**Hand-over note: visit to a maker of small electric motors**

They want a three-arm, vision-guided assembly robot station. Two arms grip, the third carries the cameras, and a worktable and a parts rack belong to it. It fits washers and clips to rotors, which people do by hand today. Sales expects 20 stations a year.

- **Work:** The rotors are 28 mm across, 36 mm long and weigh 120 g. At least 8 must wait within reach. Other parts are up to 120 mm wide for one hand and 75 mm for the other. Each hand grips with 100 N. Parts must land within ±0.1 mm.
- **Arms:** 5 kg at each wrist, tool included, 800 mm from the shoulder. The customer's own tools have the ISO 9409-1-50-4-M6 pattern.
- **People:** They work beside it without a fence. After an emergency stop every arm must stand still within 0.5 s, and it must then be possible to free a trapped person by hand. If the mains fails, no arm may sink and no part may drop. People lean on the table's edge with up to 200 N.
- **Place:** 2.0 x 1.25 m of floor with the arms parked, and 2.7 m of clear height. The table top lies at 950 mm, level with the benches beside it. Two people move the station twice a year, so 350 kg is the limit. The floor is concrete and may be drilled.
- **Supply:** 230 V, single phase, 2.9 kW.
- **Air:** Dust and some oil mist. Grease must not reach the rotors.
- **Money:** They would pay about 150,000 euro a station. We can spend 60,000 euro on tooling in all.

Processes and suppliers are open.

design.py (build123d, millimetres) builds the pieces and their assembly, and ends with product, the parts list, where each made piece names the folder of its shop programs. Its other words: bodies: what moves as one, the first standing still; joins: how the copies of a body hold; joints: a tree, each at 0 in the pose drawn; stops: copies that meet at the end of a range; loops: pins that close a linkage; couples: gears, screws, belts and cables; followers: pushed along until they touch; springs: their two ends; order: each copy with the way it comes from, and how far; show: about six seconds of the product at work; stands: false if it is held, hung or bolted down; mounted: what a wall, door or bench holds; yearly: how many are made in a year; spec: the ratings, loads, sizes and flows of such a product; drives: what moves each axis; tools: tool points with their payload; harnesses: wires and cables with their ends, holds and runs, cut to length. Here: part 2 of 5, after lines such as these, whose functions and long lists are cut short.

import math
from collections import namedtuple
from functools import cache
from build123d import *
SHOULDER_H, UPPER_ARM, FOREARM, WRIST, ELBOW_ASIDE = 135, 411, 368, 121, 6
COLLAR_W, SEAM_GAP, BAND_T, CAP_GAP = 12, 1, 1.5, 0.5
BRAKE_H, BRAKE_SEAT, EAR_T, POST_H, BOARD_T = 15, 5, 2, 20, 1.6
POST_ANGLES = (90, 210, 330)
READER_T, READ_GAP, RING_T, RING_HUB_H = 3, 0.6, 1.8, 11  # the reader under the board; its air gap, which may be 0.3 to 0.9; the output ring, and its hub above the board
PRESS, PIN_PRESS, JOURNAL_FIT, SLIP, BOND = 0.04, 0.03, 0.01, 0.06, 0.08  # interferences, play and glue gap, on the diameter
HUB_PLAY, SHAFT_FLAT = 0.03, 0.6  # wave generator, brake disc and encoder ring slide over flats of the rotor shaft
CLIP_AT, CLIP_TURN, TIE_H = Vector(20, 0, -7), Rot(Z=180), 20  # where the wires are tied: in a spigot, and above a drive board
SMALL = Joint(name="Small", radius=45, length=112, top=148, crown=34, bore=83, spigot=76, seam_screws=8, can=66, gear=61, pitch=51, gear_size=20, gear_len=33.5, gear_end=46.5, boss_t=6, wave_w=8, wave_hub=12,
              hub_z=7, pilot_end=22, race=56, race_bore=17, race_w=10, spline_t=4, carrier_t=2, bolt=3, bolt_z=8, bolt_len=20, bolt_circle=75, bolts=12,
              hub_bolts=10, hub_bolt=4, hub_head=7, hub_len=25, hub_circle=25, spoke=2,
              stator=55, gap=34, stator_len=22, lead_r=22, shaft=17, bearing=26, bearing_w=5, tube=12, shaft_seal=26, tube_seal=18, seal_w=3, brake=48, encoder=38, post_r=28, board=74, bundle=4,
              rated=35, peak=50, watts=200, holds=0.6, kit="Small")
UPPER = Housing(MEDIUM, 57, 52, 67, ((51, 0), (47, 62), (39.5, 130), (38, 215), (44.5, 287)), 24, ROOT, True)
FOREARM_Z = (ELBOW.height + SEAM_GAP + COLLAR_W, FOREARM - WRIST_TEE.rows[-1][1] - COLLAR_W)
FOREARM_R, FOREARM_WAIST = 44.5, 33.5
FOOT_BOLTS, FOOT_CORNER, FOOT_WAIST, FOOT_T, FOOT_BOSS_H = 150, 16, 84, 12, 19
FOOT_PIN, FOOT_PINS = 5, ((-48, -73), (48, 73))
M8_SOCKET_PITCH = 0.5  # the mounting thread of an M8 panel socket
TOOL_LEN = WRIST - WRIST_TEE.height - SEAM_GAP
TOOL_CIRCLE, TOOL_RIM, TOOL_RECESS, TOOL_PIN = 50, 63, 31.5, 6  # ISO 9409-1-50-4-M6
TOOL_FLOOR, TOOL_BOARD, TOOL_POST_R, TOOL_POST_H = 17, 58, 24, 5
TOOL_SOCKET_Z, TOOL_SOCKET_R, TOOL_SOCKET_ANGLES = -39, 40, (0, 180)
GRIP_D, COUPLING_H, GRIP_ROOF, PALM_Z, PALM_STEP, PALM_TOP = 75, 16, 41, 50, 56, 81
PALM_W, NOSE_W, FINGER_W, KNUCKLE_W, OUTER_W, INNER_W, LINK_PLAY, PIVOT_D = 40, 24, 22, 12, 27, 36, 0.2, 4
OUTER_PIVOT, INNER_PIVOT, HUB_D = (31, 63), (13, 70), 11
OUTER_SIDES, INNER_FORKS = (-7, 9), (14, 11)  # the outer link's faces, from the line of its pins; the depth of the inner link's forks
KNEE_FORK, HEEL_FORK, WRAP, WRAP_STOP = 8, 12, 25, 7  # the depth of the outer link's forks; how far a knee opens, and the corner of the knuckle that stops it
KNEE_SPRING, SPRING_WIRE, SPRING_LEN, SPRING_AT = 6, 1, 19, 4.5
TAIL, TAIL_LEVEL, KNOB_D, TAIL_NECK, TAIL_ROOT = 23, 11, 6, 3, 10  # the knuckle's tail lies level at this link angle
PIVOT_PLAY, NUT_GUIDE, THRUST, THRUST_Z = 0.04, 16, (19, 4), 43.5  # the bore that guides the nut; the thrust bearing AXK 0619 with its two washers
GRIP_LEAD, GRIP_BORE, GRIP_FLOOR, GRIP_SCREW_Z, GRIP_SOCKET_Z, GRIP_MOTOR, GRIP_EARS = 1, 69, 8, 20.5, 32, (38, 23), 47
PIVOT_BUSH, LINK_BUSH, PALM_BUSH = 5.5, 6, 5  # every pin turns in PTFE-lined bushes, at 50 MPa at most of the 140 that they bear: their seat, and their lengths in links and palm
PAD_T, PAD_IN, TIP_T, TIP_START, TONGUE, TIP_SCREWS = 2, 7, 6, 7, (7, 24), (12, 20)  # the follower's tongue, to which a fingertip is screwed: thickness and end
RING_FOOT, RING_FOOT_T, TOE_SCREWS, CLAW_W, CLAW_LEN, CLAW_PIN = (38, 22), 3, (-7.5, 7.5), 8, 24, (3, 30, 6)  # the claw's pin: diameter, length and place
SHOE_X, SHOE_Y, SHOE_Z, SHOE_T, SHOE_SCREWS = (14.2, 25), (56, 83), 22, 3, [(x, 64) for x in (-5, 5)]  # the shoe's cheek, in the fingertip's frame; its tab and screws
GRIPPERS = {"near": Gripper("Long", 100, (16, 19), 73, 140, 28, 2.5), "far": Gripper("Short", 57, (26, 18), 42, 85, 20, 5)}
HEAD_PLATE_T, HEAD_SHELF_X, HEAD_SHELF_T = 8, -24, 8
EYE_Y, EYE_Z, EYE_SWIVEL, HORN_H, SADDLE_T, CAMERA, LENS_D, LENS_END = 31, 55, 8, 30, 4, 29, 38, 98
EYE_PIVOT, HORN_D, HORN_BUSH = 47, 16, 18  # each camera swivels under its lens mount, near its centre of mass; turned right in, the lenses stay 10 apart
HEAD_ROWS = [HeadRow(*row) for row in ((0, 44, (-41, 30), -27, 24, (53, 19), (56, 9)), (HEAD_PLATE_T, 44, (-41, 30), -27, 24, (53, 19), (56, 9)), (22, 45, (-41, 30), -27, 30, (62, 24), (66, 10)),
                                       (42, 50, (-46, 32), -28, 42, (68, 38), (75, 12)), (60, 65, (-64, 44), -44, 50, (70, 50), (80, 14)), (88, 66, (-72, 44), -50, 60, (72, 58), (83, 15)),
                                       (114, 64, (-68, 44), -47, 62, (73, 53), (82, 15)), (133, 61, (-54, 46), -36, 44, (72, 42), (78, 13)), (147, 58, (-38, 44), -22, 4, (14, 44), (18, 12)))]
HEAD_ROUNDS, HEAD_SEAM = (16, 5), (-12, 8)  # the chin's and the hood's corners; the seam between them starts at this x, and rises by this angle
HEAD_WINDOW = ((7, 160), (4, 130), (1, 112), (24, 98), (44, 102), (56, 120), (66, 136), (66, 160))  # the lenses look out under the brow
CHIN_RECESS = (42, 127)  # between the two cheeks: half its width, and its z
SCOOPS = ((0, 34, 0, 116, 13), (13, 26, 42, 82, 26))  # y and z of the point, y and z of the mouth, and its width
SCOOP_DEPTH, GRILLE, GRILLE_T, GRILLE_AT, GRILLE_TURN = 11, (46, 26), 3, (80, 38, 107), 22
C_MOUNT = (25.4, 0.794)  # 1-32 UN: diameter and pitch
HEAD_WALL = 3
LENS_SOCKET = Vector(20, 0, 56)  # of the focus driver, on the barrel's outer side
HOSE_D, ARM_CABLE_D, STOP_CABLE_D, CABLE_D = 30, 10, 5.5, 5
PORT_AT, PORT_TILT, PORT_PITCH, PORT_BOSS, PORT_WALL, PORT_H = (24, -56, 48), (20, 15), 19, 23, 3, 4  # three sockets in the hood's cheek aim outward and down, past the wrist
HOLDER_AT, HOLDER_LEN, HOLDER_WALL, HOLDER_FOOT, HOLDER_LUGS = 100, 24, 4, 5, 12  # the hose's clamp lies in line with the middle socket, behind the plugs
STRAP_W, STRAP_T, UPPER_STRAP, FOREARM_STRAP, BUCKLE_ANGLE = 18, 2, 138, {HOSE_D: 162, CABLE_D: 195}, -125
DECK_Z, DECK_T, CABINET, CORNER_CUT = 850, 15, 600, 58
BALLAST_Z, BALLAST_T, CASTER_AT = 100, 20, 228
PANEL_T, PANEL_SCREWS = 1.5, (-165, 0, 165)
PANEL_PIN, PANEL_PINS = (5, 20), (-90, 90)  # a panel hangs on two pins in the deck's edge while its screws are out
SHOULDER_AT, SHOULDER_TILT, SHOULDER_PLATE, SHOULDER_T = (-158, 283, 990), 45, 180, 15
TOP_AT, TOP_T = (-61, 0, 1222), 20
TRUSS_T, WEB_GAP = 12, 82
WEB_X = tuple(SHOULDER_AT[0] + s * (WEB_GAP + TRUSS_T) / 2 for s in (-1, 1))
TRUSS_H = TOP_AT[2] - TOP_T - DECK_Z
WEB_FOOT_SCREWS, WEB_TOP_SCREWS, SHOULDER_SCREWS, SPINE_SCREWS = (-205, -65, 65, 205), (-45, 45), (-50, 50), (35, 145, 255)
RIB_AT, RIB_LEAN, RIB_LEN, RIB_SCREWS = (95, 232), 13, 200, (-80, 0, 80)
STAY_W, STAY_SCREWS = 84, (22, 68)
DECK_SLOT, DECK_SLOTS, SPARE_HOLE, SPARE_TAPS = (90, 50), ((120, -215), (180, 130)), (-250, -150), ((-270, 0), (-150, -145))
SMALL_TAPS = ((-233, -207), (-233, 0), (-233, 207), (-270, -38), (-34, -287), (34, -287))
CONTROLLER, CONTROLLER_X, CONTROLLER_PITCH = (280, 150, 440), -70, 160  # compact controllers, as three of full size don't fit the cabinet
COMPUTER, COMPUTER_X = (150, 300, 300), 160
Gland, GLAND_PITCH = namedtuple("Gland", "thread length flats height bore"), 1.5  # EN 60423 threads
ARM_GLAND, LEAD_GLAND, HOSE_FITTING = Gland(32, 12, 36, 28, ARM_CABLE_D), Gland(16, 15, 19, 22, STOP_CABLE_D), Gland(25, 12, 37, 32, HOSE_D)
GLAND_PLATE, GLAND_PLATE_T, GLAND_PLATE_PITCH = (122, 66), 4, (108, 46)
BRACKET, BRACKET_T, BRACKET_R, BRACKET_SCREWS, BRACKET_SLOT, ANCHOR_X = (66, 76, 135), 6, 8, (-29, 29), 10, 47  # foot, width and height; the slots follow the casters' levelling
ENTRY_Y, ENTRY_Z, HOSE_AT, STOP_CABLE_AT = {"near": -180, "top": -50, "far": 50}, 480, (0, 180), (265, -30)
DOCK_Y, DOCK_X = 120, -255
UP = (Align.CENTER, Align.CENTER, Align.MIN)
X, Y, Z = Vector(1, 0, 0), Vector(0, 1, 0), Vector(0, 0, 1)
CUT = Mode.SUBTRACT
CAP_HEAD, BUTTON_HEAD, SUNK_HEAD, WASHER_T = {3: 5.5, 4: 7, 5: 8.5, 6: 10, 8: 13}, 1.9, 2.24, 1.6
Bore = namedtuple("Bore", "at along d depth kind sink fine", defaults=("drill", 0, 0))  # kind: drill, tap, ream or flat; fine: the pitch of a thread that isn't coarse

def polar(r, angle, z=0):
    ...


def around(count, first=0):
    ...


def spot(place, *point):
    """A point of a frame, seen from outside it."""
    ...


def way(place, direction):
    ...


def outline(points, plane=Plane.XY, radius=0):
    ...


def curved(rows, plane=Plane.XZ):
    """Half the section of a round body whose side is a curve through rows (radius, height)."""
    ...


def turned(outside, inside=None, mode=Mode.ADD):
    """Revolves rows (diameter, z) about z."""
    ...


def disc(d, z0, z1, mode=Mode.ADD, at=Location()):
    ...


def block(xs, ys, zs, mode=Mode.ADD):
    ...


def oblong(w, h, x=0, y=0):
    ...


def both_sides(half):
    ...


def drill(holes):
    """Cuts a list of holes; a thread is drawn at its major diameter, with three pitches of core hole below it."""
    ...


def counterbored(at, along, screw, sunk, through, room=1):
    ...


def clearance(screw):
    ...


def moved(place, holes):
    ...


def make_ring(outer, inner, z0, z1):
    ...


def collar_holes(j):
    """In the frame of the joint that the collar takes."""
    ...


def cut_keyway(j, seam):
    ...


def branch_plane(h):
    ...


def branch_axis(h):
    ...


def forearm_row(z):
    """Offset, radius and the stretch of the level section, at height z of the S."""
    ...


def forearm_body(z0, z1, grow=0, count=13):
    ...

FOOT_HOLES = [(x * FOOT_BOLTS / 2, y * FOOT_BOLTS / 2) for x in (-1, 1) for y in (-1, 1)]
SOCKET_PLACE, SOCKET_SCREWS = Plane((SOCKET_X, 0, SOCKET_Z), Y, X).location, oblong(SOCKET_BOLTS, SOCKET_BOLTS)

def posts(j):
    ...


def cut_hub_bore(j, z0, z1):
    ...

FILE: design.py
def make_wire_holder(j):
    """Clamped under a post, it reaches over the board. The wires are tied to its finger on the joint's axis, so that they twist clear of the tube's mouth and spare the crimps."""
    y, arm = j.bundle / 2, RING_HUB_H
    with BuildPart() as part:
        extrude(outline([(j.post_r + 4, 0), (j.post_r + 4, EAR_T), (j.post_r - 4.5, EAR_T), (j.post_r - 4.5, arm + 4), (y + 3, arm + 4), (y + 3, TIE_H + 1), (y + 4, TIE_H + 2), (y, TIE_H + 2),
                         (y, arm), (j.post_r - 7.5, arm), (j.post_r - 7.5, 0)], Plane.YZ), 3, both=True)
        drill([Bore((0, j.post_r, 0), Z, clearance(3), EAR_T)])
    return part.part


def raceway(j, play=0):
    d, w = j.shaft + 0.32 * (j.bearing - j.shaft) + play, j.bearing_w
    return [(d, 0), (d, 0.25 * w), (d + 0.5 * w, 0.5 * w), (d, 0.75 * w), (d, w)]


def make_ball_inner_ring(j):
    with BuildPart() as part:
        turned(raceway(j), [(j.shaft, 0), (j.shaft, j.bearing_w)])
    return part.part


def make_ball_outer_ring(j):
    with BuildPart() as part:
        turned([(j.bearing, 0), (j.bearing, j.bearing_w)], raceway(j, SLIP))
    return part.part


def make_wave_spring(j):
    return make_ring(j.bearing - 0.4, j.bearing - 4, j.front_bearing - 1, j.front_bearing)


def make_stator(j):
    """Potted: the stack between two end windings."""
    z0, z1 = j.stator_z, j.stator_end
    with BuildPart() as part:
        turned([(j.stator - 3, z0), (j.stator - 3, z0 + 4), (j.stator - BOND, z0 + 4), (j.stator - BOND, z1 - 3), (j.stator - 3, z1 - 3), (j.stator - 3, z1)],
               [(j.gap + 3, z0), (j.gap + 3, z0 + 4), (j.gap, z0 + 4), (j.gap, z1 - 3), (j.gap + 3, z1 - 3), (j.gap + 3, z1)])
    return part.part


def make_rotor(j):
    return make_ring(j.gap - 1, j.shaft + 3 + BOND, j.stator_z + 4.5, j.stator_end - 3)


def make_brake(j):
    """Coil, armature and end plate, with three ears and a channel for the motor's leads."""
    z = j.brake_z
    with BuildPart() as part:
        disc(j.brake, z, z + BRAKE_H)
        with BuildSketch(Plane.XY.offset(j.carrier_end)):
            with PolarLocations(j.post_r - 4, 3, POST_ANGLES[0]):
                SlotOverall(16, 8)
        extrude(amount=EAR_T)
        disc(j.shaft + 6, z, z + BRAKE_H, CUT)
        disc(j.brake - 14, z + 10, z + 12.6, CUT)
        block((-j.brake, 6 - j.brake / 2), (-4.5, 4.5), (z, z + BRAKE_H), CUT)
        drill([Bore(p + Z * j.carrier_end, Z, clearance(3), EAR_T) for p in posts(j)])
    return part.part


def make_brake_disc(j):
    """It floats on the shaft's flat, so that both its faces brake; drawn released."""
    z = j.brake_z
    with BuildPart() as part:
        disc(j.brake - 15, z + 10.3, z + 12.3)
        disc(j.shaft + 4, z + 6, z + 14)
        cut_hub_bore(j, z, z + BRAKE_H)
    return part.part


def ring_screws(j):
    """The tips of the set screws in the motor's and the output's encoder ring."""
    return Vector(j.shaft_end / 2 - SHAFT_FLAT, 0, j.shaft_top - 2.2), Vector(j.tube_end / 2, 0, j.board_z + RING_HUB_H - 3)


def make_motor_encoder(j):
    foot, floor, hub, bore = j.brake_z + BRAKE_H + 0.5, j.shaft_top + 1, j.shaft_end + 5, j.shaft_end + HUB_PLAY
    with BuildPart() as part:
        turned([(hub, foot), (hub, j.shaft_top), (j.encoder, j.shaft_top), (j.encoder, j.ring_z)],
               [(bore, foot), (bore, j.shaft_top), (j.tube + 1, j.shaft_top), (j.tube + 1, floor), (j.encoder - 9, floor), (j.encoder - 9, j.ring_z)])
        drill([Bore(ring_screws(j)[0], X, 3, 4)])
    return part.part


def make_output_encoder(j):
    seat, top, ring, hub = j.ring_z - RING_T, j.board_z + RING_HUB_H, j.encoder - 11, j.tube_end + 6
    with BuildPart() as part:
        turned([(ring, seat), (ring, j.ring_z), (hub, j.ring_z), (hub, top)], [(j.tube_end + HUB_PLAY, seat), (j.tube_end + HUB_PLAY, top)])
        drill([Bore(ring_screws(j)[1] - X, X, 3, 5)])
    return part.part


def make_encoder_reader(j):
    """Its rim stands clear of the plugs' solder tails."""
    low, step = j.board_z - READER_T, j.board_z - READER_T / 2
    with BuildPart() as part:
        turned([(j.encoder, low), (j.encoder, step), (j.encoder - 7, step), (j.encoder - 7, j.board_z)], [(j.board_hole, low), (j.board_hole, j.board_z)])
    return part.part


# Pin 1 and the turn of each socket; those of the drive board grow with its size.
DRIVE_PLUGS = {"J1": (20.5, 16, -90), "J2": (7.5, -25, 180), "J3": (-22.5, 10, 90), "J4": (10, 13, 0)}
TOOL_PLUGS = {"J1": (-3, 12, 0), "J2": (14, -15, 90), "J3": (-14, -9, -90)}
GRIPPER_PLUGS = {"J1": (-17.5, 16, 40), "J2": (-23, 5, -90)}
BOARD_NOTCH = (10, 9)  # width and depth of the two ways for wires past a drive board


def make_drive_board(j):
    with BuildPart() as part:
        with BuildSketch():
            Circle(j.board / 2)
            Circle(j.board_hole / 2, mode=CUT)
            with PolarLocations(j.board / 2, 2):
                RectangleRounded(2 * BOARD_NOTCH[1], BOARD_NOTCH[0], 2, mode=CUT)
            with Locations(*posts(j)):
                Circle(1.6, mode=CUT)
        extrude(amount=BOARD_T)
    return part.part


# ---------------------------------------------------------------- tool flange: z = 0 on its face
TOOL_SEAM = Plane((0, 0, -TOOL_LEN - SEAM_GAP), X, -Z).location
TOOL_SCREWS = [polar(TOOL_CIRCLE / 2, a) for a in around(4, 45)]
TOOL_POSTS = [polar(TOOL_POST_R, a, -TOOL_FLOOR) for a in (90, 270)]
TOOL_ROWS = ([(SMALL.collar, -TOOL_LEN), (SMALL.collar, COLLAR_W - TOOL_LEN), (88, COLLAR_W - TOOL_LEN), (80, -8), (76, -6), (TOOL_RIM, -6), (TOOL_RIM, -0.5), (TOOL_RIM - 1, 0)],
             [(SMALL.spigot + 1, -TOOL_LEN), (SMALL.spigot, 0.5 - TOOL_LEN), (SMALL.spigot, COLLAR_W + 1 - TOOL_LEN), (70, COLLAR_W + 1 - TOOL_LEN), (70, -TOOL_FLOOR), (0, -TOOL_FLOOR), (0, 0)])
TOOL_RECESS_DEPTH = 6
TOOL_FACE_HOLES = [*(Bore(p, -Z, 6, 10, "tap") for p in TOOL_SCREWS), Bore((TOOL_CIRCLE / 2, 0, 0), -Z, TOOL_PIN, 8, "ream")]
TOOL_FLOOR_HOLES = [Bore(p, Z, 3, 7, "tap") for p in TOOL_POSTS]
TOOL_SIDE_HOLES = [*moved(TOOL_SEAM, collar_holes(SMALL)), *(h for a in TOOL_SOCKET_ANGLES for h in (
    Bore(polar(TOOL_SOCKET_R + 4, a, TOOL_SOCKET_Z), -polar(1, a), 14, 4, "flat"), Bore(polar(TOOL_SOCKET_R, a, TOOL_SOCKET_Z), -polar(1, a), 8, 8, "tap", fine=M8_SOCKET_PITCH)))]


def make_tool_flange():
    with BuildPart() as part:
        revolve(outline([(d / 2, z) for d, z in (*TOOL_ROWS[0], *TOOL_ROWS[1][::-1])], Plane.XZ), Axis.Z)
        disc(TOOL_RECESS, -TOOL_RECESS_DEPTH, 0, CUT)
        drill(TOOL_FACE_HOLES + TOOL_FLOOR_HOLES + TOOL_SIDE_HOLES)
        cut_keyway(SMALL, TOOL_SEAM)
    return part.part


def make_tool_board():
    with BuildPart() as part:
        with BuildSketch():
            Circle(TOOL_BOARD / 2)
            with PolarLocations(TOOL_POST_R, 2, 90):
                Circle(1.6, mode=CUT)
        extrude(amount=BOARD_T)
    return part.part


def make_socket(shank, length, collar, height, flange=0):
    """A round panel socket, screwed in or with a square flange; its shank points to -z."""
    with BuildPart() as part:
        disc(shank, -length, 0)
        disc(collar, 0, height)
        turned([(0.75 * collar, height - 1), (0.75 * collar, height)], [(0.5 * collar, height - 1), (0.5 * collar, height)], CUT)
        if flange:
            extrude(outline(oblong(flange, flange), radius=3), EAR_T)
            drill([Bore((*p, 0), Z, clearance(3), EAR_T) for p in SOCKET_SCREWS])
    return part.part


def add_eye(centre, along, foot, bore):
    """The holder on a strap: a stalk from foot, and an eye for the hose or cable."""
    stalk = Plane(foot, z_dir=centre - foot).location
    disc(min(bore + 2, 14), 0, (centre - foot).length, at=stalk)
    disc(bore + 8, -8, 8, at=Plane(centre, z_dir=along).location)
    disc(bore, -9, 9, CUT, Plane(centre, z_dir=along).location)


def upper_eye(bore):
    """Centre and direction of the upper arm strap's eye, in the upper arm's frame."""
    return Vector(UPPER_ARM - UPPER_STRAP, -49 - bore * 0.8, UPPER.height), Vector(1, 0.1, 1).normalized() if bore == HOSE_D else X


def forearm_eye(bore):
    y, r, _ = forearm_row(z := FOREARM_STRAP[bore])
    if bore == HOSE_D:
        return Vector(r + bore, y - 12, z + 5), Vector(0.45, 0.7, 0.5).normalized()
    return Vector(-r - STRAP_T - bore, y, z), Vector(0, 0.5, 0.85).normalized()


def make_upper_arm_strap(bore):
    centre, along = upper_eye(bore)
    with BuildPart() as part:
        revolve(curved([(r + STRAP_T, x) for r, x in UPPER.rows], branch_plane(UPPER)), branch_axis(UPPER))
        block((centre.X - STRAP_W / 2, centre.X + STRAP_W / 2), (-60, 60), (0, 2 * UPPER.height), Mode.INTERSECT)
        add_eye(centre, along, Vector(centre.X, -30, centre.Z), bore)
        extrude(outline(oblong(STRAP_W + 4, 24), Plane((centre.X, 0, centre.Z), X, Y - Z), 3), UPPER.rows[-1][0] + 3)  # buckle
        revolve(curved(UPPER.rows, branch_plane(UPPER)), branch_axis(UPPER), mode=CUT)
    return part.part


def make_forearm_strap(bore):
    centre, along = forearm_eye(bore)
    axis, lean = Vector(0, centre.Y, centre.Z), math.sqrt(forearm_row(FOREARM_STRAP[bore])[2] ** 2 - 1)
    with BuildPart() as part:
        add(forearm_body(*FOREARM_Z, STRAP_T))
        disc(120, -STRAP_W / 2, STRAP_W / 2, Mode.INTERSECT, Plane(axis, z_dir=(0, lean, 1)).location)
        add_eye(centre, along, axis, bore)
        if bore == HOSE_D:
            band = Plane(axis, X, (0, lean, 1))
            middle = Vector(0, forearm_row(FOREARM_STRAP[bore])[0], FOREARM_STRAP[bore]).project_to_plane(band)
            extrude(outline(oblong(STRAP_W + 4, 20), Plane(middle, band.z_dir, way(band.location, polar(1, BUCKLE_ANGLE))), 3), FOREARM_WAIST + 6)  # buckle
        add(forearm_body(*FOREARM_Z), mode=CUT)
    return part.part


# ---------------------------------------------------------------- gripper
COUPLING_ROWS = ([(TOOL_RECESS - 1, -4), (TOOL_RECESS - SLIP, -3.5), (TOOL_RECESS - SLIP, 0), (GRIP_D, 0), (GRIP_D, COUPLING_H), (GRIP_BORE - SLIP, COUPLING_H),
                  (GRIP_BORE - SLIP, COUPLING_H + 8.5), (GRIP_BORE - 1, COUPLING_H + 9)], [(0, -4), (0, GRIP_FLOOR), (61, GRIP_FLOOR), (61, COUPLING_H + 9)])
GRIP_POSTS = [polar(TOOL_POST_R, a, GRIP_FLOOR) for a in (90, 270)]
GRIP_SCREW_ANGLES = (45, 135, 225, 305)  # one is offset, so that the body goes on one way only
COUPLING_HOLES = [*(h for p in TOOL_SCREWS for h in counterbored(p + Z * GRIP_FLOOR, -Z, 6, GRIP_FLOOR / 2, GRIP_FLOOR, 0.6)), *(Bore(p, -Z, 3, GRIP_FLOOR, "tap") for p in GRIP_POSTS),
                  Bore((TOOL_CIRCLE / 2, 0, GRIP_FLOOR), -Z, TOOL_PIN + 0.1, GRIP_FLOOR, "ream"),
                  *(Bore(polar(GRIP_BORE / 2, a, GRIP_SCREW_Z), -polar(1, a), 3, 5, "tap") for a in GRIP_SCREW_ANGLES)]
PALM_ROWS = ([(GRIP_D, COUPLING_H), (GRIP_D, OUTER_PIVOT[1] + 4), (40, PALM_TOP)],
             [(GRIP_BORE + 0.6, COUPLING_H), (GRIP_BORE, COUPLING_H + 0.3), (GRIP_BORE, COUPLING_H + 10), (62, COUPLING_H + 10), (62, GRIP_ROOF), (0, GRIP_ROOF), (0, PALM_TOP)])
GRIP_MOTOR_EARS = [polar(GRIP_EARS / 2, a, GRIP_ROOF) for a in (45, 225)]
GRIP_SOCKET_SUNK = 1.5
GRIP_SOCKET = Plane((0, GRIP_SOCKET_SUNK - GRIP_D / 2, GRIP_SOCKET_Z), Z, -Y).location  # at J6 = 0 it faces away from the wrist's branch, so that the lead winds alike both ways
GUIDE_BORE = Bore((0, 0, PALM_TOP), -Z, NUT_GUIDE, PALM_TOP - PALM_Z, "flat")
PALM_HOLES = [Bore((0, 0, GRIP_ROOF), Z, THRUST[0] + 0.2, THRUST_Z + THRUST[1] - GRIP_ROOF, "flat"), Bore((0, 0, PALM_Z), -Z, 7, 4), *(Bore(p, Z, 3, 7, "tap") for p in GRIP_MOTOR_EARS),
              *(Bore((s * OUTER_PIVOT[0], NOSE_W / 2, OUTER_PIVOT[1]), -Y, PIVOT_D - PIN_PRESS, NOSE_W, "ream") for s in (-1, 1)),
              *(Bore((s * INNER_PIVOT[0], NOSE_W / 2, INNER_PIVOT[1]), -Y, PIVOT_BUSH, NOSE_W, "ream") for s in (-1, 1)),
              *(Bore(polar(GRIP_D / 2, a, GRIP_SCREW_Z), -polar(1, a), clearance(3), 4) for a in GRIP_SCREW_ANGLES),
              *moved(GRIP_SOCKET, [Bore((0, 0, GRIP_SOCKET_SUNK), -Z, 14, GRIP_SOCKET_SUNK, "flat"), Bore((0, 0, 0), -Z, 8, 8, "tap", fine=M8_SOCKET_PITCH)])]


def make_gripper_coupling():
    with BuildPart() as part:
        turned(*COUPLING_ROWS)
        drill(COUPLING_HOLES)
    return part.part


def make_gripper_body():
    with BuildPart() as part:
        turned(*PALM_ROWS)
        for s in (-1, 1):
            block((-GRIP_D, GRIP_D), (s * PALM_W / 2, s * GRIP_D), (PALM_Z, PALM_TOP), CUT)
            block((-GRIP_D, GRIP_D), (s * NOSE_W / 2, s * GRIP_D), (PALM_STEP, PALM_TOP), CUT)
        block((-GRIP_D, GRIP_D), (-KNUCKLE_W / 2 - LINK_PLAY, KNUCKLE_W / 2 + LINK_PLAY), (PALM_Z, PALM_TOP), CUT)
        drill([GUIDE_BORE, *PALM_HOLES])
    return part.part


def bar_between(a, b, width):
    a, b = Vector(a), Vector(b)
    with Locations((a + b) / 2):
        SlotCenterToCenter((b - a).length, width, rotation=math.degrees(math.atan2(b.Y - a.Y, b.X - a.X)))


# A finger is a five-bar linkage: palm, knuckle, outer link, follower, inner link. A spring keeps the knee between knuckle and outer link on its stop, so the pads close parallel.
# If the inner link meets the work first, the knee opens and the tip wraps round it. In a link's frame x points outward and y along the finger.
HEEL = Vector(OUTER_PIVOT) - Vector(INNER_PIVOT)
TIP_SEAT = PAD_T + TIP_T - PAD_IN
SPRING_SEAT = (KNEE_FORK - WRAP_STOP * math.sin(math.radians(WRAP))) / math.cos(math.radians(WRAP))


def outer_length(g):
    return math.hypot(g.knee[0], g.link - g.knee[1])


def knee_place(g):
    """The outer link's frame, in the knuckle's."""
    return Pos(g.knee) * Rot(Z=math.degrees(math.atan2(g.knee[0], g.link - g.knee[1])))


def pivot_holes(points, width, d):
    return [Bore(Vector(p) + Z * width / 2, -Z, d, width, "ream") for p in points]


def cut_fork(width, y0, y1):
    block((-20, 20), (y0, y1), (-width / 2 - LINK_PLAY, width / 2 + LINK_PLAY), CUT)


def knuckle_holes(g):
    return pivot_holes([(0, 0), g.knee], KNUCKLE_W, PIVOT_BUSH)


def make_knuckle(g):
    """The nut pushes the knob of its tail with up to 570 N. Its head has a nose that rests on the floor of the outer link's fork, and a seat for the spring."""
    knob, across = polar(TAIL, 180 + TAIL_LEVEL), polar(0.5, 270 + TAIL_LEVEL)
    head = [(OUTER_SIDES[0], -2), (WRAP_STOP - 3, -HUB_D / 2), (WRAP_STOP, -2), (WRAP_STOP, SPRING_SEAT), (0.5, SPRING_SEAT), (-3.5, KNEE_FORK), (OUTER_SIDES[0], KNEE_FORK)]
    with BuildPart() as part:
        with BuildSketch() as side:
            bar_between((0, 0), g.knee, HUB_D)
            add(knee_place(g) * outline(head))
            Polygon(*((p.X, p.Y) for p in (across * TAIL_ROOT, across * -TAIL_ROOT, knob - across * TAIL_NECK, knob + across * TAIL_NECK)), align=None)
            with Locations(knob):
                Circle(KNOB_D / 2)
            on_nose_side = lambda p: p.X < OUTER_SIDES[0] + 0.1 and -2 < p.Y < KNEE_FORK - 0.1 and p.X > OUTER_SIDES[0] - 0.1
            fillet([v for v in side.vertices() if 4 < Vector(v).dot(knob) / TAIL < TAIL - 1 or on_nose_side(spot(knee_place(g).inverse(), Vector(v)))], 2.2)
        extrude(amount=KNUCKLE_W / 2, both=True)
        drill(knuckle_holes(g))
    return part.part


def outer_link_holes(g):
    return [*pivot_holes([(0, 0), (0, outer_length(g))], OUTER_W, PIVOT_D - PIN_PRESS), Bore((SPRING_AT, KNEE_FORK, 0), Y, KNEE_SPRING + 0.5, SPRING_SEAT + SPRING_LEN - KNEE_FORK, "flat")]


def make_outer_link(g):
    length, (inside, outside) = outer_length(g), OUTER_SIDES
    with BuildPart() as part:
        extrude(outline(oblong(outside - inside, length + HUB_D + 1, (inside + outside) / 2, length / 2), radius=4), OUTER_W / 2, both=True)
        cut_fork(KNUCKLE_W, -HUB_D, KNEE_FORK)
        cut_fork(KNUCKLE_W, length - HEEL_FORK, length + HUB_D)
        drill(outer_link_holes(g))
    return part.part


def make_knee_spring():
    """Its 48 N hold the knee shut with twice the moment of the long finger's weight."""
    return make_ring(KNEE_SPRING, KNEE_SPRING - 2 * SPRING_WIRE, 0, SPRING_LEN)


def inner_link_holes(g):
    return pivot_holes([(0, 0), (0, g.link)], INNER_W, PIVOT_D - PIN_PRESS)


def make_inner_link(g):
    with BuildPart() as part:
        with BuildSketch():
            bar_between((0, 0), (0, g.link), HUB_D - 1)
        extrude(amount=INNER_W / 2, both=True)
        cut_fork(NOSE_W, -HUB_D, INNER_FORKS[0])
        cut_fork(KNUCKLE_W, g.link - INNER_FORKS[1], g.link + HUB_D)
        drill(inner_link_holes(g))
    return part.part


FOLLOWER_PIVOTS = pivot_holes([(0, 0), HEEL], KNUCKLE_W, PIVOT_BUSH)
FOLLOWER_SCREWS = [Bore((TIP_SEAT + TONGUE[0], y, 0), -X, clearance(3), TONGUE[0]) for y in TIP_SCREWS]


def make_follower():
    back = TIP_SEAT + TONGUE[0]
    with BuildPart() as part:
        with BuildSketch() as side:
            bar_between((0, 0), HEEL, HUB_D)
            Polygon((TIP_SEAT, 0), (HEEL.X, HEEL.Y), (HEEL.X + 3, HEEL.Y + 4), (back, TIP_START), (back, TONGUE[1]), (TIP_SEAT, TONGUE[1]), align=None)
            fillet([v for v in side.vertices() if 4 < v.Y < TIP_START + 1 and v.X > TIP_SEAT - 0.1], 2.2)
        extrude(amount=KNUCKLE_W / 2, both=True)
        drill(FOLLOWER_PIVOTS + FOLLOWER_SCREWS)
    return part.part


TIP_PLACE = Plane((TIP_SEAT, 0, 0), Z, -X).location  # a fingertip's z points to the other jaw


def fingertip_holes(g):
    """The short tips carry a ring foot or a claw on their ends; a long one takes a shoe on its back."""
    toe = [Bore((x, g.finger, TIP_T / 2), -Y, 3, 7, "tap") for x in TOE_SCREWS]
    shoe = [Bore((*p, 0), Z, 3, TIP_T, "tap") for p in SHOE_SCREWS]
    return [*(Bore((0, y, 0), Z, 3, TIP_T, "tap") for y in TIP_SCREWS), *(toe if g is GRIPPERS["far"] else shoe)]


def make_fingertip(g):
    with BuildPart() as part:
        extrude(outline(oblong(FINGER_W, g.finger - TIP_START, 0, (g.finger + TIP_START) / 2), radius=1), TIP_T)
        drill(fingertip_holes(g))
    return part.part


def make_finger_pad(g):
    with BuildPart() as part:
        extrude(outline(oblong(FINGER_W, g.finger - TIP_START - 1, 0, (g.finger + TIP_START) / 2), radius=2), PAD_T)
    return part.part


SHOE_HOLES = [Bore((*p, -SHOE_T), Z, clearance(3), SHOE_T) for p in SHOE_SCREWS]


def make_finger_shoe():
    """Its cheek stands beside the pad, and lines a rotor up between the jaws."""
    with BuildPart() as part:
        with BuildSketch(Plane.XY.offset(-SHOE_T)) as cheek:
            with Locations((sum(SHOE_X) / 2, sum(SHOE_Y) / 2)):
                Rectangle(SHOE_X[1] - SHOE_X[0], SHOE_Y[1] - SHOE_Y[0])
            fillet(cheek.vertices().group_by(Axis.X)[-1], 7)
        extrude(amount=SHOE_T + SHOE_Z)
        fillet(part.edges().group_by(Axis.Z)[-1], 2.5)
        tab = oblong(SHOE_X[0] + FINGER_W / 2 + 2, 16, (SHOE_X[0] + 2 - FINGER_W / 2) / 2, SHOE_SCREWS[0][1])
        extrude(outline(tab, radius=2), -SHOE_T)
        drill(SHOE_HOLES)
    return part.part


def toe_place(g):
    """The middle of a fingertip's end; x points outward."""
    return Plane((TIP_SEAT - TIP_T / 2, g.finger, 0), X, Y).location


TOE_HOLES = [Bore((0, y, RING_FOOT_T), -Z, clearance(3), RING_FOOT_T) for y in TOE_SCREWS]


def make_ring_foot():
    """It presses parts home round the rotor's hub."""
    outer, inner = RING_FOOT
    with BuildPart() as part:
        with BuildSketch():
            RectangleRounded(TIP_T + 2, FINGER_W + 2, 2)
            with Locations((outer / 2 - TIP_T / 2, 0)):
                Circle(outer / 2)
                Circle(inner / 2, mode=CUT)
        extrude(amount=RING_FOOT_T)
        drill(TOE_HOLES)
    return part.part


def make_claw():
    """Its two hooks and its pin lift washers and clips."""
    d, length, x = CLAW_PIN
    side = [(-3, 0), (6, 0), (14, 3), (23, 10), (29, 20), (27, 23), (21, 16), (20, 25), (17, 25), (14, 17), (x + 4, CLAW_LEN), (x - 3.5, CLAW_LEN), (x - 3.5, 9), (-3, RING_FOOT_T + 1)]
    with BuildPart() as part:
        extrude(outline(oblong(TIP_T + 2, FINGER_W + 2), radius=2), RING_FOOT_T)
        extrude(outline(side, Plane.XZ, 1), CLAW_W / 2, both=True)
        drill([*TOE_HOLES, Bore((x, 0, CLAW_LEN), -Z, d + BOND, length / 2 - 1)])
    return part.part


NUT = (23.4, 11, 12)
NUT_HOLES = [Bore((0, 0, NUT[2] / 2), -Z, 6, NUT[2], "tap")]


def nut_outline():
    """Its round sides slide in the palm's bore, which keeps it from rocking; its ends lie in the slot."""
    with BuildSketch() as sketch:
        Rectangle(*NUT[:2])
        Circle((NUT_GUIDE - PIVOT_PLAY) / 2)
        fillet([v for v in sketch.vertices() if abs(v.X) < NUT_GUIDE / 2], 2.2)
    return sketch.sketch


def nut_slots():
    return [oblong(12, KNOB_D + PIVOT_PLAY, s * (OUTER_PIVOT[0] - TAIL - KNOB_D / 2 + 5.8)) for s in (-1, 1)]


def make_drive_nut():
    with BuildPart() as part:
        extrude(nut_outline(), NUT[2] / 2, both=True)
        for slot in nut_slots():
            extrude(outline(slot, Plane.XZ), NUT_GUIDE, both=True, mode=CUT)
        drill(NUT_HOLES)
    return part.part


def make_gripper_motor():
    with BuildPart() as part:
        disc(GRIP_MOTOR[0], GRIP_ROOF - GRIP_MOTOR[1], GRIP_ROOF)
        with BuildSketch(Plane.XY.offset(GRIP_ROOF)):
            SlotCenterToCenter(GRIP_EARS, 8, rotation=45)
        extrude(amount=-EAR_T)
        drill([Bore((0, 0, GRIP_ROOF), -Z, 6.06, 8), Bore((0, 0, GRIP_ROOF - 8), -Z, 20.06, 4.1), *(Bore(p, -Z, clearance(3), EAR_T) for p in GRIP_MOTOR_EARS)])
    return part.part


def make_lead_screw():
    """The grip pulls its collar against the thrust bearing in the palm, so that the gear motor carries torque only."""
    with BuildPart() as part:
        turned([(20, GRIP_ROOF - 12.05), (20, GRIP_ROOF - 8.05), (6, GRIP_ROOF - 8.05), (6, PALM_TOP - 1)])
        disc(THRUST[0] - 1, GRIP_ROOF + 0.3, THRUST_Z)
    return part.part


# ---------------------------------------------------------------- camera head
SHELF_MIDDLE = HEAD_SHELF_X - HEAD_SHELF_T / 2
SHELF_SCREWS = [Vector(SHELF_MIDDLE, y, 0) for y in (-26, 26)]
SHELF_PLACE = Plane((HEAD_SHELF_X - HEAD_SHELF_T, 0, 0), Y, X).location  # the shelf's x lies across the head, its y forward
HUB_AT, HUB_SIZE = Vector(0, 34, HEAD_SHELF_T), (66, 28, 14)  # on the shelf
HUB_SCREWS, HUB_PORTS = [HUB_AT + X * x for x in (-29, 29)], {"camera": (4, 7), "servo": (12, 7), "lens": (20, 7), "socket": (8, -7)}
PORT_PLACE = Pos(PORT_AT) * Rot(Y=PORT_TILT[1]) * Rot(X=180 - PORT_TILT[0])  # z along the hose, y outward
PORTS = {name: PORT_PLACE * Pos(k * PORT_PITCH, 0) for k, name in enumerate(("supply", "near camera", "far camera"), -1)}
LUG = ((-24, 22), -57)  # of the head plate, for the hose's holder
HOLDER_SCREWS, CLAMP_SCREW = [Vector(x, LUG[1] + 6, 0) for x in (LUG[0][0] + 6, LUG[0][1] - 6)], Vector(HOLDER_LUGS / 2, HOSE_D / 2 + HOLDER_WALL + 5, HOLDER_AT)
CHIN_SCREW, REAR = Vector(HEAD_SHELF_X - HEAD_SHELF_T, 0, EYE_Z + EYE_PIVOT + 10), HEAD_ROWS[0]


def facet_screw(side):
    """In the middle of the hood's facet between shoulder and eave."""
    low, high = Vector(REAR.shoulder, side * REAR.half), Vector(REAR.eave[0], side * REAR.eave[1])
    return (low + high) / 2 + Z * HEAD_PLATE_T / 2, (Z * side).cross(high - low).normalized()


HEAD_SCREWS = {"hood": [facet_screw(-1), facet_screw(1), (Vector(REAR.ridge[0], 0, HEAD_PLATE_T / 2), X)], "chin": [(Vector(REAR.keel[0], y, HEAD_PLATE_T / 2), -X) for y in (-14, 14)]}
HEAD_PLATE_HOLES = [*(Bore(p + Z * HEAD_PLATE_T, -Z, clearance(6), HEAD_PLATE_T) for p in TOOL_SCREWS), Bore((TOOL_CIRCLE / 2, 0, HEAD_PLATE_T), -Z, TOOL_PIN + 0.1, HEAD_PLATE_T, "ream"),
                    *(Bore(p + Z * HEAD_PLATE_T, -Z, clearance(4), HEAD_PLATE_T) for p in SHELF_SCREWS), *(Bore(p, Z, 5, HEAD_PLATE_T, "tap") for p in HOLDER_SCREWS),
                    *(Bore(p - out * (HEAD_WALL + 0.1), -out, 3, 7, "tap") for side in HEAD_SCREWS.values() for p, out in side)]
SERVO_EARS = (-29, 15)
HEAD_SHELF_HOLES = [*(Bore((p.Y, HEAD_PLATE_T, HEAD_SHELF_T / 2), Y, 4, 10, "tap") for p in SHELF_SCREWS), *(Bore(p, -Z, 3, HEAD_SHELF_T, "tap") for p in (*HUB_SCREWS, (0, CHIN_SCREW.Z, HEAD_SHELF_T))),
                    *(Bore((s * EYE_Y, EYE_Z + EYE_PIVOT + y, HEAD_SHELF_T), -Z, 3, HEAD_SHELF_T, "tap") for s in (-1, 1) for y in SERVO_EARS),
                    *(Bore((s * EYE_Y, EYE_Z + EYE_PIVOT, HEAD_SHELF_T), -Z, HORN_BUSH, HEAD_SHELF_T, "ream") for s in (-1, 1))]
HORN_SCREWS, CAMERA_SCREWS = [(-5, 0), (5, 0)], [(-9, 26), (9, 26)]
SADDLE_HOLES = [*(Bore((x, EYE_PIVOT, SADDLE_T), -Z, clearance(3), SADDLE_T, sink=SUNK_HEAD * 3) for x, _ in HORN_SCREWS),
                *(Bore((*p, 0), Z, clearance(3), SADDLE_T, sink=SUNK_HEAD * 3) for p in CAMERA_SCREWS)]

def head_section(row, inset=0, shift=0):
    half = [row.keel, (row.hip, row.half), (row.shoulder, row.half), row.eave, row.ridge]
    with BuildSketch(Plane.XY.offset(row.z + shift)) as sketch:
        Polygon(*((x, -y) for x, y in half), *half[::-1], align=None)
        if inset:
            offset(amount=-inset, kind=Kind.INTERSECTION)
        below = [v for v in sketch.vertices() if v.X < 0]
        above = [v for v in sketch.vertices() if v.X > 0]
        for corners, radius in zip((below, above), HEAD_ROUNDS):
            fillet([v for v in sketch.vertices() if v in corners], radius - inset)
    return sketch.sketch


def head_top(y, z):
    """The height of the hood's top."""
    a, b = next(pair for pair in zip(HEAD_ROWS, HEAD_ROWS[1:]) if pair[1].z >= z)
    height = lambda row: row.ridge[0] + (row.eave[0] - row.ridge[0]) * max(0, abs(y) - row.ridge[1]) / (row.eave[1] - row.ridge[1])
    return height(a) + (height(b) - height(a)) * (z - a.z) / (b.z - a.z)


def cut_scoops(grow=0):
    """Three troughs that widen and deepen toward the front, where they end in vents."""
    for y0, z0, y1, z1, width in (SCOOPS[0], SCOOPS[1], (-SCOOPS[1][0], SCOOPS[1][1], -SCOOPS[1][2], *SCOOPS[1][3:])):
        ends = ((y0, z0 - grow, head_top(y0, z0) - 1, 2), (y1, z1 - 0.1 * grow, head_top(y1, z1) - SCOOP_DEPTH, width))
        loft([outline([(floor - grow, y - w / 4 - grow), (floor + 30, y - w - grow), (floor + 30, y + w + grow), (floor - grow, y + w / 4 + grow)], Plane.XY.offset(z)) for y, z, floor, w in ends], ruled=True, mode=CUT)


def cut_recess(grow=0):
    half, z = CHIN_RECESS
    extrude(outline(oblong(2 * (half + grow), 60, 0, z - grow + 30), Plane.YZ.offset(20), 6 + grow), -100, mode=CUT)


def grille_place(side):
    x, y, z = GRILLE_AT
    return Pos(x, side * y, z) * Rot(Z=side * 8) * Rot(X=side * GRILLE_TURN) * Plane((0, 0, 0), Z, X).location


def port_outline(inset=0):
    return outline(oblong(2 * PORT_PITCH + PORT_BOSS - 2 * inset, PORT_BOSS - 2 * inset), Plane(PORT_PLACE), 8 - inset)


@cache
def head_shell():
    with BuildPart() as room:
        shifts = (-1, 0, 0, 1.5, 1.5, 0, 0, -3, -HEAD_WALL)
        loft([head_section(row, HEAD_WALL, shift) for row, shift in zip(HEAD_ROWS, shifts)], ruled=True)
        cut_scoops(HEAD_WALL - 0.5)
        cut_recess(HEAD_WALL)
        extrude(Pos(way(PORT_PLACE, -Z) * PORT_WALL) * port_outline(), 40, mode=CUT)
        extrude(Pos(way(PORT_PLACE, -Z) * PORT_WALL) * port_outline(2.5), -14)
    with BuildPart() as shell:
        loft([head_section(row) for row in HEAD_ROWS], ruled=True)
        cut_scoops()
        cut_recess()
        extrude(port_outline(), -24)
        extrude(port_outline(2.5), 45, mode=CUT)  # room for the plugs
        for s in (-1, 1):
            extrude(outline(oblong(GRILLE[0] + 4, GRILLE[1] + 4), Plane(grille_place(s)), 8), -7)
            extrude(outline(oblong(GRILLE[0] + 4, GRILLE[1] + 4), Plane(grille_place(s)), 8), 10, mode=CUT)
        add(room.part, mode=CUT)
        block((LUG[0][0] - 3, LUG[0][1] + 3), (LUG[1], 5 - REAR.half), (0, HEAD_PLATE_T + 0.3), CUT)
        extrude(outline(HEAD_WINDOW, Plane.XZ, 4), 80, both=True, mode=CUT)
    return shell.part


HEAD_SEAM_PLANE = Plane(Pos(HEAD_SEAM[0], 0, 0) * Rot(Y=90 + HEAD_SEAM[1]))


def make_head_plate():
    with BuildPart() as part:
        with BuildSketch():
            add(head_section(REAR, HEAD_WALL + 0.1))
            with Locations((sum(LUG[0]) / 2, LUG[1])):
                RectangleRounded(LUG[0][1] - LUG[0][0], 30, 5, align=(Align.CENTER, Align.MIN))
        extrude(amount=HEAD_PLATE_T)
        turned(COUPLING_ROWS[0][:3])
        drill(HEAD_PLATE_HOLES)
    return part.part


def make_head_shelf():
    with BuildPart() as part:
        extrude(outline(both_sides([(34, HEAD_PLATE_T), (34, 50), (48, 70), (48, EYE_Z + EYE_PIVOT), (38, EYE_Z + EYE_PIVOT + 20)]), radius=3), HEAD_SHELF_T)
        extrude(outline(oblong(50, 16, 0, 58), radius=6), HEAD_SHELF_T, mode=CUT)
        drill(HEAD_SHELF_HOLES)
    return part.part


def make_hood():
    with BuildPart() as part:
        add(head_shell())
        split(bisect_by=HEAD_SEAM_PLANE.offset(0.15), keep=Keep.TOP)
        for s in (-1, 1):
            extrude(outline(oblong(GRILLE[0] - 12, GRILLE[1] - 10), Plane(grille_place(s)), 3), -10, mode=CUT)
            extrude(outline([(42, 76), (48, 74), (56, 102), (50, 104)], Plane.XZ.offset(s * 60), 2), s * 10, mode=CUT)
            drill([Bore((x, s * 70, z), Y * -s, 2.5, 9) for x, z in ((22, 84), (17, 74))])  # small holes in the cheeks
        extrude(outline(oblong(12, 14, -PORT_PITCH - PORT_BOSS / 2 - 1), Plane(PORT_PLACE)), 45, mode=CUT)  # the plugs' recess runs out into the seam
        drill([*(Bore(p, -out, clearance(3), 4) for p, out in HEAD_SCREWS["hood"]), *(Bore(place.position, way(place, -Z), 12.3, PORT_WALL + 1) for place in PORTS.values())])
    return part.part


def make_chin():
    """A post between the servos is screwed to the shelf."""
    foot = HEAD_ROWS[6].keel[0]
    with BuildPart() as part:
        add(head_shell())
        split(bisect_by=HEAD_SEAM_PLANE.offset(-0.15), keep=Keep.BOTTOM)
        disc(12, 0, CHIN_SCREW.X - foot - 1.5, at=Plane(CHIN_SCREW, z_dir=-X).location)
        for s in (-1, 1):
            extrude(outline([(-7, 70), (-16, 70), (-14, 104), (-2, 104)], Plane.XZ.offset(s * 64), 3), s * 10, mode=CUT)
        drill([*(Bore(p, -out, clearance(3), 4) for p, out in HEAD_SCREWS["chin"]), *counterbored((foot - 3, 0, CHIN_SCREW.Z), X, 3, CHIN_SCREW.X - foot, CHIN_SCREW.X - foot + 3, 1.5)])
    return part.part


def make_hose_holder():
    """A slit clamp on an arm. It takes the hose's weight, bending and twist into the head plate; a snag of 100 N stresses the arm by 12 MPa."""
    ring, start, stop = HOSE_D + 2 * HOLDER_WALL, HOLDER_AT - HOLDER_LEN / 2, HOLDER_AT + HOLDER_LEN / 2
    first, last = HOLDER_SCREWS
    saddle = [(p.Y, p.Z) for p in (spot(PORT_PLACE, 0, -HOSE_D / 2, start + 4), spot(PORT_PLACE, 0, -HOSE_D / 2, stop - 3), spot(PORT_PLACE, 0, -ring / 2 - 4, stop - 3))]
    with BuildPart() as lugs:
        extrude(outline(oblong(CLAMP_SCREW.Y + 5, 14, (CLAMP_SCREW.Y + 5) / 2, HOLDER_AT), Plane.YZ, 4), HOLDER_LUGS / 2, both=True)
    with BuildPart() as part:
        extrude(outline(oblong(last.X - first.X + 12, 12, (first.X + last.X) / 2, first.Y), radius=5), -HOLDER_FOOT)
        extrude(outline([(first.Y + 6, 0), (first.Y - 7, 0), *saddle, (first.Y + 6, -2 * HOLDER_FOOT)], Plane.YZ.offset((first.X + last.X) / 2)), 10, both=True)
        disc(ring, start, stop, at=PORT_PLACE)
        add(PORT_PLACE * lugs.part)
        with Locations(PORT_PLACE * Pos(0, ring / 2, HOLDER_AT)):
            Box(2, ring, HOLDER_LEN, mode=CUT)
        disc(HOSE_D, start - 12, start, CUT, PORT_PLACE)
        drill(moved(PORT_PLACE, [Bore((0, 0, stop), -Z, HOSE_D, HOLDER_LEN, sink=HOSE_D + 3), Bore(CLAMP_SCREW, -X, clearance(4), HOLDER_LUGS)]))
        drill([Bore(p, -Z, clearance(5), HOLDER_FOOT) for p in HOLDER_SCREWS])
    return part.part


def make_grille():
    with BuildPart() as part:
        extrude(outline(oblong(*GRILLE), radius=6), GRILLE_T)
        for y in (-6.5, 0, 6.5):
            extrude(outline(oblong(26, 3, -5, y), radius=1.2), GRILLE_T, mode=CUT)
        extrude(outline(oblong(4, 14, 14.5), radius=1.5), GRILLE_T, mode=CUT)
    return part.part


def make_saddle():
    with BuildPart() as part:
        extrude(outline(both_sides([(CAMERA / 2, 14), (CAMERA / 2, EYE_PIVOT + 4.6)]), radius=3), SADDLE_T)
        drill(SADDLE_HOLES)
    return part.part


def make_servo():
    with BuildPart() as part:
        extrude(outline(oblong(20, 34, 0, -7), radius=2), -26)
        extrude(outline(oblong(12, 52, 0, -7), radius=2), -EAR_T)
        drill([Bore((0, 0, 0), -Z, 8.06, 6), Bore((0, 0, -6), -Z, 14.06, 3.1), *(Bore((0, y, 0), -Z, clearance(3), EAR_T) for y in SERVO_EARS)])
    return part.part


def make_servo_horn():
    top = HEAD_SHELF_T + HORN_H
    with BuildPart() as part:
        turned([(14, -9.05), (14, -6.05), (8, -6.05), (8, 0.5), (HORN_D, 0.5), (HORN_D, top)])
        drill([Bore((*p, top), -Z, 3, 7) for p in HORN_SCREWS])
    return part.part


LENS_PLACE = Plane((0, 0, SADDLE_T + CAMERA / 2), X, Y).location


def make_camera():
    with BuildPart() as part:
        extrude(outline(oblong(CAMERA, CAMERA), Plane(LENS_PLACE).offset(12), 3), 30)
        disc(C_MOUNT[0], 38, 42, CUT, LENS_PLACE)
        drill([Bore((*p, SADDLE_T), Z, 3, 5) for p in CAMERA_SCREWS])
    return part.part


def make_lens():
    with BuildPart() as part:
        turned([(C_MOUNT[0], 38.5), (C_MOUNT[0], 42), (28, 42), (28, 52), (34, 52), (34, 62), (32, 62), (32, 64), (LENS_D, 64), (LENS_D, LENS_END)], [(0, 38.5), (0, LENS_END - 3), (28, LENS_END - 5), (LENS_D - 3, LENS_END)])
        extrude(outline(oblong(12, 14, LENS_SOCKET.X - 3), Plane.XY.offset(LENS_SOCKET.Z), 2), 8)
    return part.part


def make_camera_hub():
    with BuildPart() as part:
        with Locations(HUB_AT):
            Box(*HUB_SIZE, align=UP)
        drill([Bore(p, Z, clearance(3), HUB_SIZE[2]) for p in HUB_SCREWS])
    return part.part


# ---------------------------------------------------------------- truss: a web's x lies across the station, its y up from the deck
def shoulder_place(side):
    return Pos(SHOULDER_AT[0], side * SHOULDER_AT[1], SHOULDER_AT[2]) * Rot(X=-side * SHOULDER_TILT)


def web_place(x):
    return Plane((x - TRUSS_T / 2, 0, DECK_Z), Y, X).location


def rib_place(side):
    return Pos(SHOULDER_AT[0], side * RIB_AT[0], DECK_Z + RIB_AT[1]) * Rot(X=90 + side * RIB_LEAN) * Pos(0, 0, -TRUSS_T / 2)


def on_shoulder(down, side=1, z=0):
    """A point of the web's sloping edge."""
    p = Vector(SHOULDER_AT[1], SHOULDER_AT[2] - DECK_Z) - polar(SHOULDER_T, 90 - SHOULDER_TILT) + polar(down, -SHOULDER_TILT)
    return Vector(side * p.X, p.Y, z)


def edge_tap(at, along, d=6, t=TRUSS_T):
    return Bore((*at, t / 2), along, d, 2.5 * d, "tap")


RIB_POINTS = [(s * (RIB_AT[0] - v * math.sin(math.radians(RIB_LEAN))), RIB_AT[1] + v * math.cos(math.radians(RIB_LEAN))) for s in (-1, 1) for v in RIB_SCREWS]
WEB_HOLES = [*(edge_tap((y, 0), Y) for y in WEB_FOOT_SCREWS), *(edge_tap((y, TRUSS_H), -Y) for y in WEB_TOP_SCREWS),
             *(Bore(on_shoulder(v, s, TRUSS_T / 2), -polar(1, 90 - s * SHOULDER_TILT), 6, 18, "tap") for s in (-1, 1) for v in SHOULDER_SCREWS),
             *(Bore((*p, TRUSS_T), -Z, clearance(6), TRUSS_T, sink=SUNK_HEAD * 6) for p in (*RIB_POINTS, *((0, z) for z in SPINE_SCREWS)))]
WEB_WINDOWS = ([(20, 42), (103, 118), (54, 315), (20, 315)], [(98, 40), (145, 34), (228, 86), (182, 132), (98, 62)], [(126, 182), (136, 136), (160, 168)])
RIB_HOLES = [edge_tap((s * WEB_GAP / 2, v), X * -s) for s in (-1, 1) for v in RIB_SCREWS]
SPINE_HOLES = [edge_tap((s * WEB_GAP / 2, z), X * -s) for s in (-1, 1) for z in SPINE_SCREWS]
STAY_HOLES = [edge_tap((x, z), along) for x in STAY_SCREWS for z, along in ((0, Y), (TRUSS_H, -Y))]
STAY_X = WEB_X[1] + TRUSS_T / 2
SHOULDER_POINTS = [(x - SHOULDER_AT[0], v) for x in WEB_X for v in SHOULDER_SCREWS]
TOP_POINTS = [*((x - TOP_AT[0], y) for x in WEB_X for y in WEB_TOP_SCREWS), *((STAY_X + x - TOP_AT[0], 0) for x in STAY_SCREWS)]


def arm_plate_holes(t, screws):
    return [*(Bore((*p, t), -Z, 8, t, "tap") for p in FOOT_HOLES), *(Bore((*p, t), -Z, FOOT_PIN - PIN_PRESS, t, "ream") for p in FOOT_PINS), *(h for p in screws for h in counterbored((*p, t), -Z, 6, t - 8, t))]


def make_plate(points, t, windows=(), holes=(), corner=0):
    with BuildPart() as part:
        extrude(outline(points, radius=corner), t, dir=Z)
        for window in windows:
            extrude(outline(window, radius=4), t, dir=Z, mode=CUT)
        if holes:
            drill(holes)
    return part.part


def make_truss_web():
    low, high = on_shoulder(80), on_shoulder(-80)
    half = [(236, 0), (236, 28), (298, 42), (low.X, low.Y), (high.X, high.Y), (128, 202), (90, TRUSS_H)]
    return make_plate(both_sides(half), TRUSS_T, [[(s * y, z) for y, z in window] for window in WEB_WINDOWS for s in (-1, 1)], WEB_HOLES)


def lattice(levels, half):
    """Windows that leave a cross between each two levels."""
    windows = []
    for low, high in zip(levels, levels[1:]):
        middle, rise = (low + high) / 2, (high - low) / 2
        windows += [[(s * half, middle - rise + 16), (s * 6, middle), (s * half, middle + rise - 16)] for s in (-1, 1)]
    return windows + [[(-17, z), (0, z - 27), (17, z), (0, z + 27)] for z in levels[1:-1]]


def make_truss_rib():
    return make_plate(oblong(WEB_GAP, RIB_LEN), TRUSS_T, lattice(RIB_SCREWS, 29), RIB_HOLES)


def make_truss_spine():
    return make_plate(oblong(WEB_GAP, TRUSS_H - 2, 0, TRUSS_H / 2), TRUSS_T, lattice((*SPINE_SCREWS, TRUSS_H), 29), SPINE_HOLES)


def make_truss_stay():
    windows = [[(22, 30), (78, 30), (68, 110)], [(22, 110), (62, 150), (22, 210)], [(64, 185), (64, 290), (26, 245)]]
    return make_plate([(0, 0), (STAY_W + 24, 0), (STAY_W, 130), (STAY_W, TRUSS_H), (0, TRUSS_H)], TRUSS_T, windows, STAY_HOLES)


def make_shoulder_plate():
    return make_plate(oblong(SHOULDER_PLATE, SHOULDER_PLATE), SHOULDER_T, holes=arm_plate_holes(SHOULDER_T, SHOULDER_POINTS), corner=FOOT_CORNER)


def make_top_plate():
    front, back = WEB_X[0] - TOP_AT[0] - TRUSS_T, SHOULDER_PLATE / 2
    return make_plate(oblong(back - front, 200, (back + front) / 2), TOP_T, holes=arm_plate_holes(TOP_T, TOP_POINTS), corner=10)


# ---------------------------------------------------------------- cabinet
OCTAGON = [(p.X, p.Y) for a in around(4) for s in (-1, 1) for p in [polar(CABINET / 2, a) + polar(s * (CABINET / 2 - CORNER_CUT), a + 90)]]
FLOOR_Z = BALLAST_Z + BALLAST_T
CORNERS = [Rot(Z=a) * Pos((CABINET - CORNER_CUT) / math.sqrt(2), 0) for a in around(4, 45)]
POST_PLACES = [corner * Pos(-20, 0, FLOOR_Z) for corner in CORNERS]
POST_POINTS = [(p.X, p.Y) for place in POST_PLACES for y in (-20, 20) for p in [spot(place, 0, y, 0)]]
TRUSS_FEET = [*((x, y) for x in WEB_X for y in WEB_FOOT_SCREWS), *((STAY_X + x, 0) for x in STAY_SCREWS)]
CASTERS = oblong(2 * CASTER_AT, 2 * CASTER_AT)
CASES = [*((CONTROLLER_X, k * CONTROLLER_PITCH) for k in (-1, 1, 0)), (COMPUTER_X, 0)]
CASE_FEET, GLAND_PLATE_SCREWS = ((-50, -55), (50, 55)), oblong(*GLAND_PLATE_PITCH)
EARTH_AT, PANEL_EARTH_AT = (262, 150), (190, 370)
MAIN_EARTHS = {"inlet": (262, 70), "breakers": (262, 110)}
EARTH_PLACES = [*(Rot(Z=a) * Pos(*EARTH_AT) for a in around(4)), *(Pos(*p) for p in MAIN_EARTHS.values())]  # a stud in the floor for each lead


def panel_taps(t):
    return [Bore(polar(CABINET / 2, a, t / 2) + polar(v, a + 90), -polar(1, a), 5, 11, "tap") for a in around(4) for v in PANEL_SCREWS]


def gland_tap(g, at, t):
    return Bore((*at, t), -Z, g.thread, t, "tap", fine=GLAND_PITCH)


DECK_HOLES = [*(h for p in POST_POINTS for h in counterbored((*p, DECK_T), -Z, 8, 8, DECK_T)), *(Bore((*p, DECK_T), -Z, clearance(6), DECK_T) for p in TRUSS_FEET), *panel_taps(DECK_T),
              *(Bore(polar(CABINET / 2, a, DECK_T / 2) + polar(v, a + 90), -polar(1, a), clearance(PANEL_PIN[0]), PANEL_PIN[1] + 2, sink=8) for a in around(4) for v in PANEL_PINS),
              *(Bore((*p, DECK_T), -Z, 6, DECK_T, "tap", 10) for p in SPARE_TAPS), *(Bore((*p, DECK_T), -Z, 4, 9, "tap") for p in SMALL_TAPS), Bore((*EARTH_AT, 0), Z, 5, 9.5, "tap"),
              *(Bore((x + u, y + v, 0), Z, 5, 9.5, "tap") for x, y in DECK_SLOTS for u, v in GLAND_PLATE_SCREWS), gland_tap(HOSE_FITTING, HOSE_AT, DECK_T), gland_tap(LEAD_GLAND, SPARE_HOLE, DECK_T)]
BALLAST_HOLES = [*(Bore((*p, BALLAST_T), -Z, clearance(8), BALLAST_T) for p in POST_POINTS), *(Bore((*p, BALLAST_T), -Z, 12, BALLAST_T, "tap") for p in CASTERS),
                 *(Bore((x + u, y + v, BALLAST_T), -Z, clearance(6), BALLAST_T) for x, y in CASES for u, v in CASE_FEET),
                 *(Bore(spot(place, 0, 0, BALLAST_T), -Z, 5, 12, "tap") for place in EARTH_PLACES),
                 *(Bore((DOCK_X, s * DOCK_Y, 0), Z, 6, BALLAST_T, "tap") for s in (-1, 1)), *panel_taps(BALLAST_T), gland_tap(LEAD_GLAND, STOP_CABLE_AT, BALLAST_T),
                 *(h for corner in CORNERS for h in moved(corner, [Bore((0, y, BALLAST_T / 2), -X, 8, 14.5, "tap") for y in BRACKET_SCREWS]))]
GLAND_PLATE_HOLES = [gland_tap(LEAD_GLAND, (0, 0), GLAND_PLATE_T)]
PANEL_POINTS = [(v, z) for z in (BALLAST_Z + BALLAST_T / 2, DECK_Z - DECK_T / 2) for v in PANEL_SCREWS]
FAN_SCREWS, RAIL_SCREWS, INLET_SCREWS = oblong(105, 105), (-190, 190), (-30, 30)


def make_deck():
    return make_plate(OCTAGON, DECK_T, [oblong(*DECK_SLOT, *p) for p in DECK_SLOTS], DECK_HOLES)


def make_gland_plate():
    """Screwed under a slot of the deck, it keeps hands and dropped parts out"""
    return make_plate(oblong(*GLAND_PLATE), GLAND_PLATE_T, holes=[*GLAND_PLATE_HOLES, *(Bore(p, Z, clearance(5), GLAND_PLATE_T) for p in GLAND_PLATE_SCREWS)], corner=6)


def make_gland(g):
    """Its thread points to -z, and its cap grips the cable or hose."""
    with BuildPart() as part:
        with BuildSketch():
            RegularPolygon(g.flats / 2, 6, major_radius=False)
        extrude(amount=5)
        turned([(g.thread, -g.length), (g.thread, 5), (g.flats - 1, 5), (g.flats - 1, g.height - 4), (g.flats - 5, g.height)])
        disc(min(g.bore, g.thread - 5), -g.length, 3, CUT)
        disc(g.bore, 3, g.height, CUT)
    return part.part


def make_blanking_plug():
    with BuildPart() as part:
        turned([(LEAD_GLAND.thread, -6), (LEAD_GLAND.thread, 0), (20, 0), (20, 3)])
        block((-7, 7), (-0.8, 0.8), (1.5, 3), CUT)
    return part.part


def make_ballast_plate():
    return make_plate(OCTAGON, BALLAST_T, holes=BALLAST_HOLES)


def folded_section(corners, t, radius):
    """Sheet that is bent square to the left at each corner of its outer face."""
    with BuildSketch(Plane.XZ) as sketch:
        with BuildLine():
            FilletPolyline(*corners, radius=radius + t)
            offset(amount=t, side=Side.LEFT)
        make_face()
    return sketch.sketch


def make_floor_bracket():
    """x points away from the cabinet's corner. Once the casters are levelled, the installer bolts its foot down with an M10 x 90 wedge anchor (4 kN), which belongs to the floor."""
    foot, width, height = BRACKET
    with BuildPart() as part:
        extrude(folded_section([(0, height), (0, 0), (foot, 0)], BRACKET_T, BRACKET_R), width / 2, both=True)
        with BuildSketch(Plane.YZ), Locations(*((y, BALLAST_Z + BALLAST_T / 2) for y in BRACKET_SCREWS)):
            SlotCenterToCenter(BRACKET_SLOT, clearance(8), rotation=90)
        extrude(amount=BRACKET_T, mode=CUT)
        drill([Bore((ANCHOR_X, 0, 0), Z, clearance(10), BRACKET_T)])
    return part.part
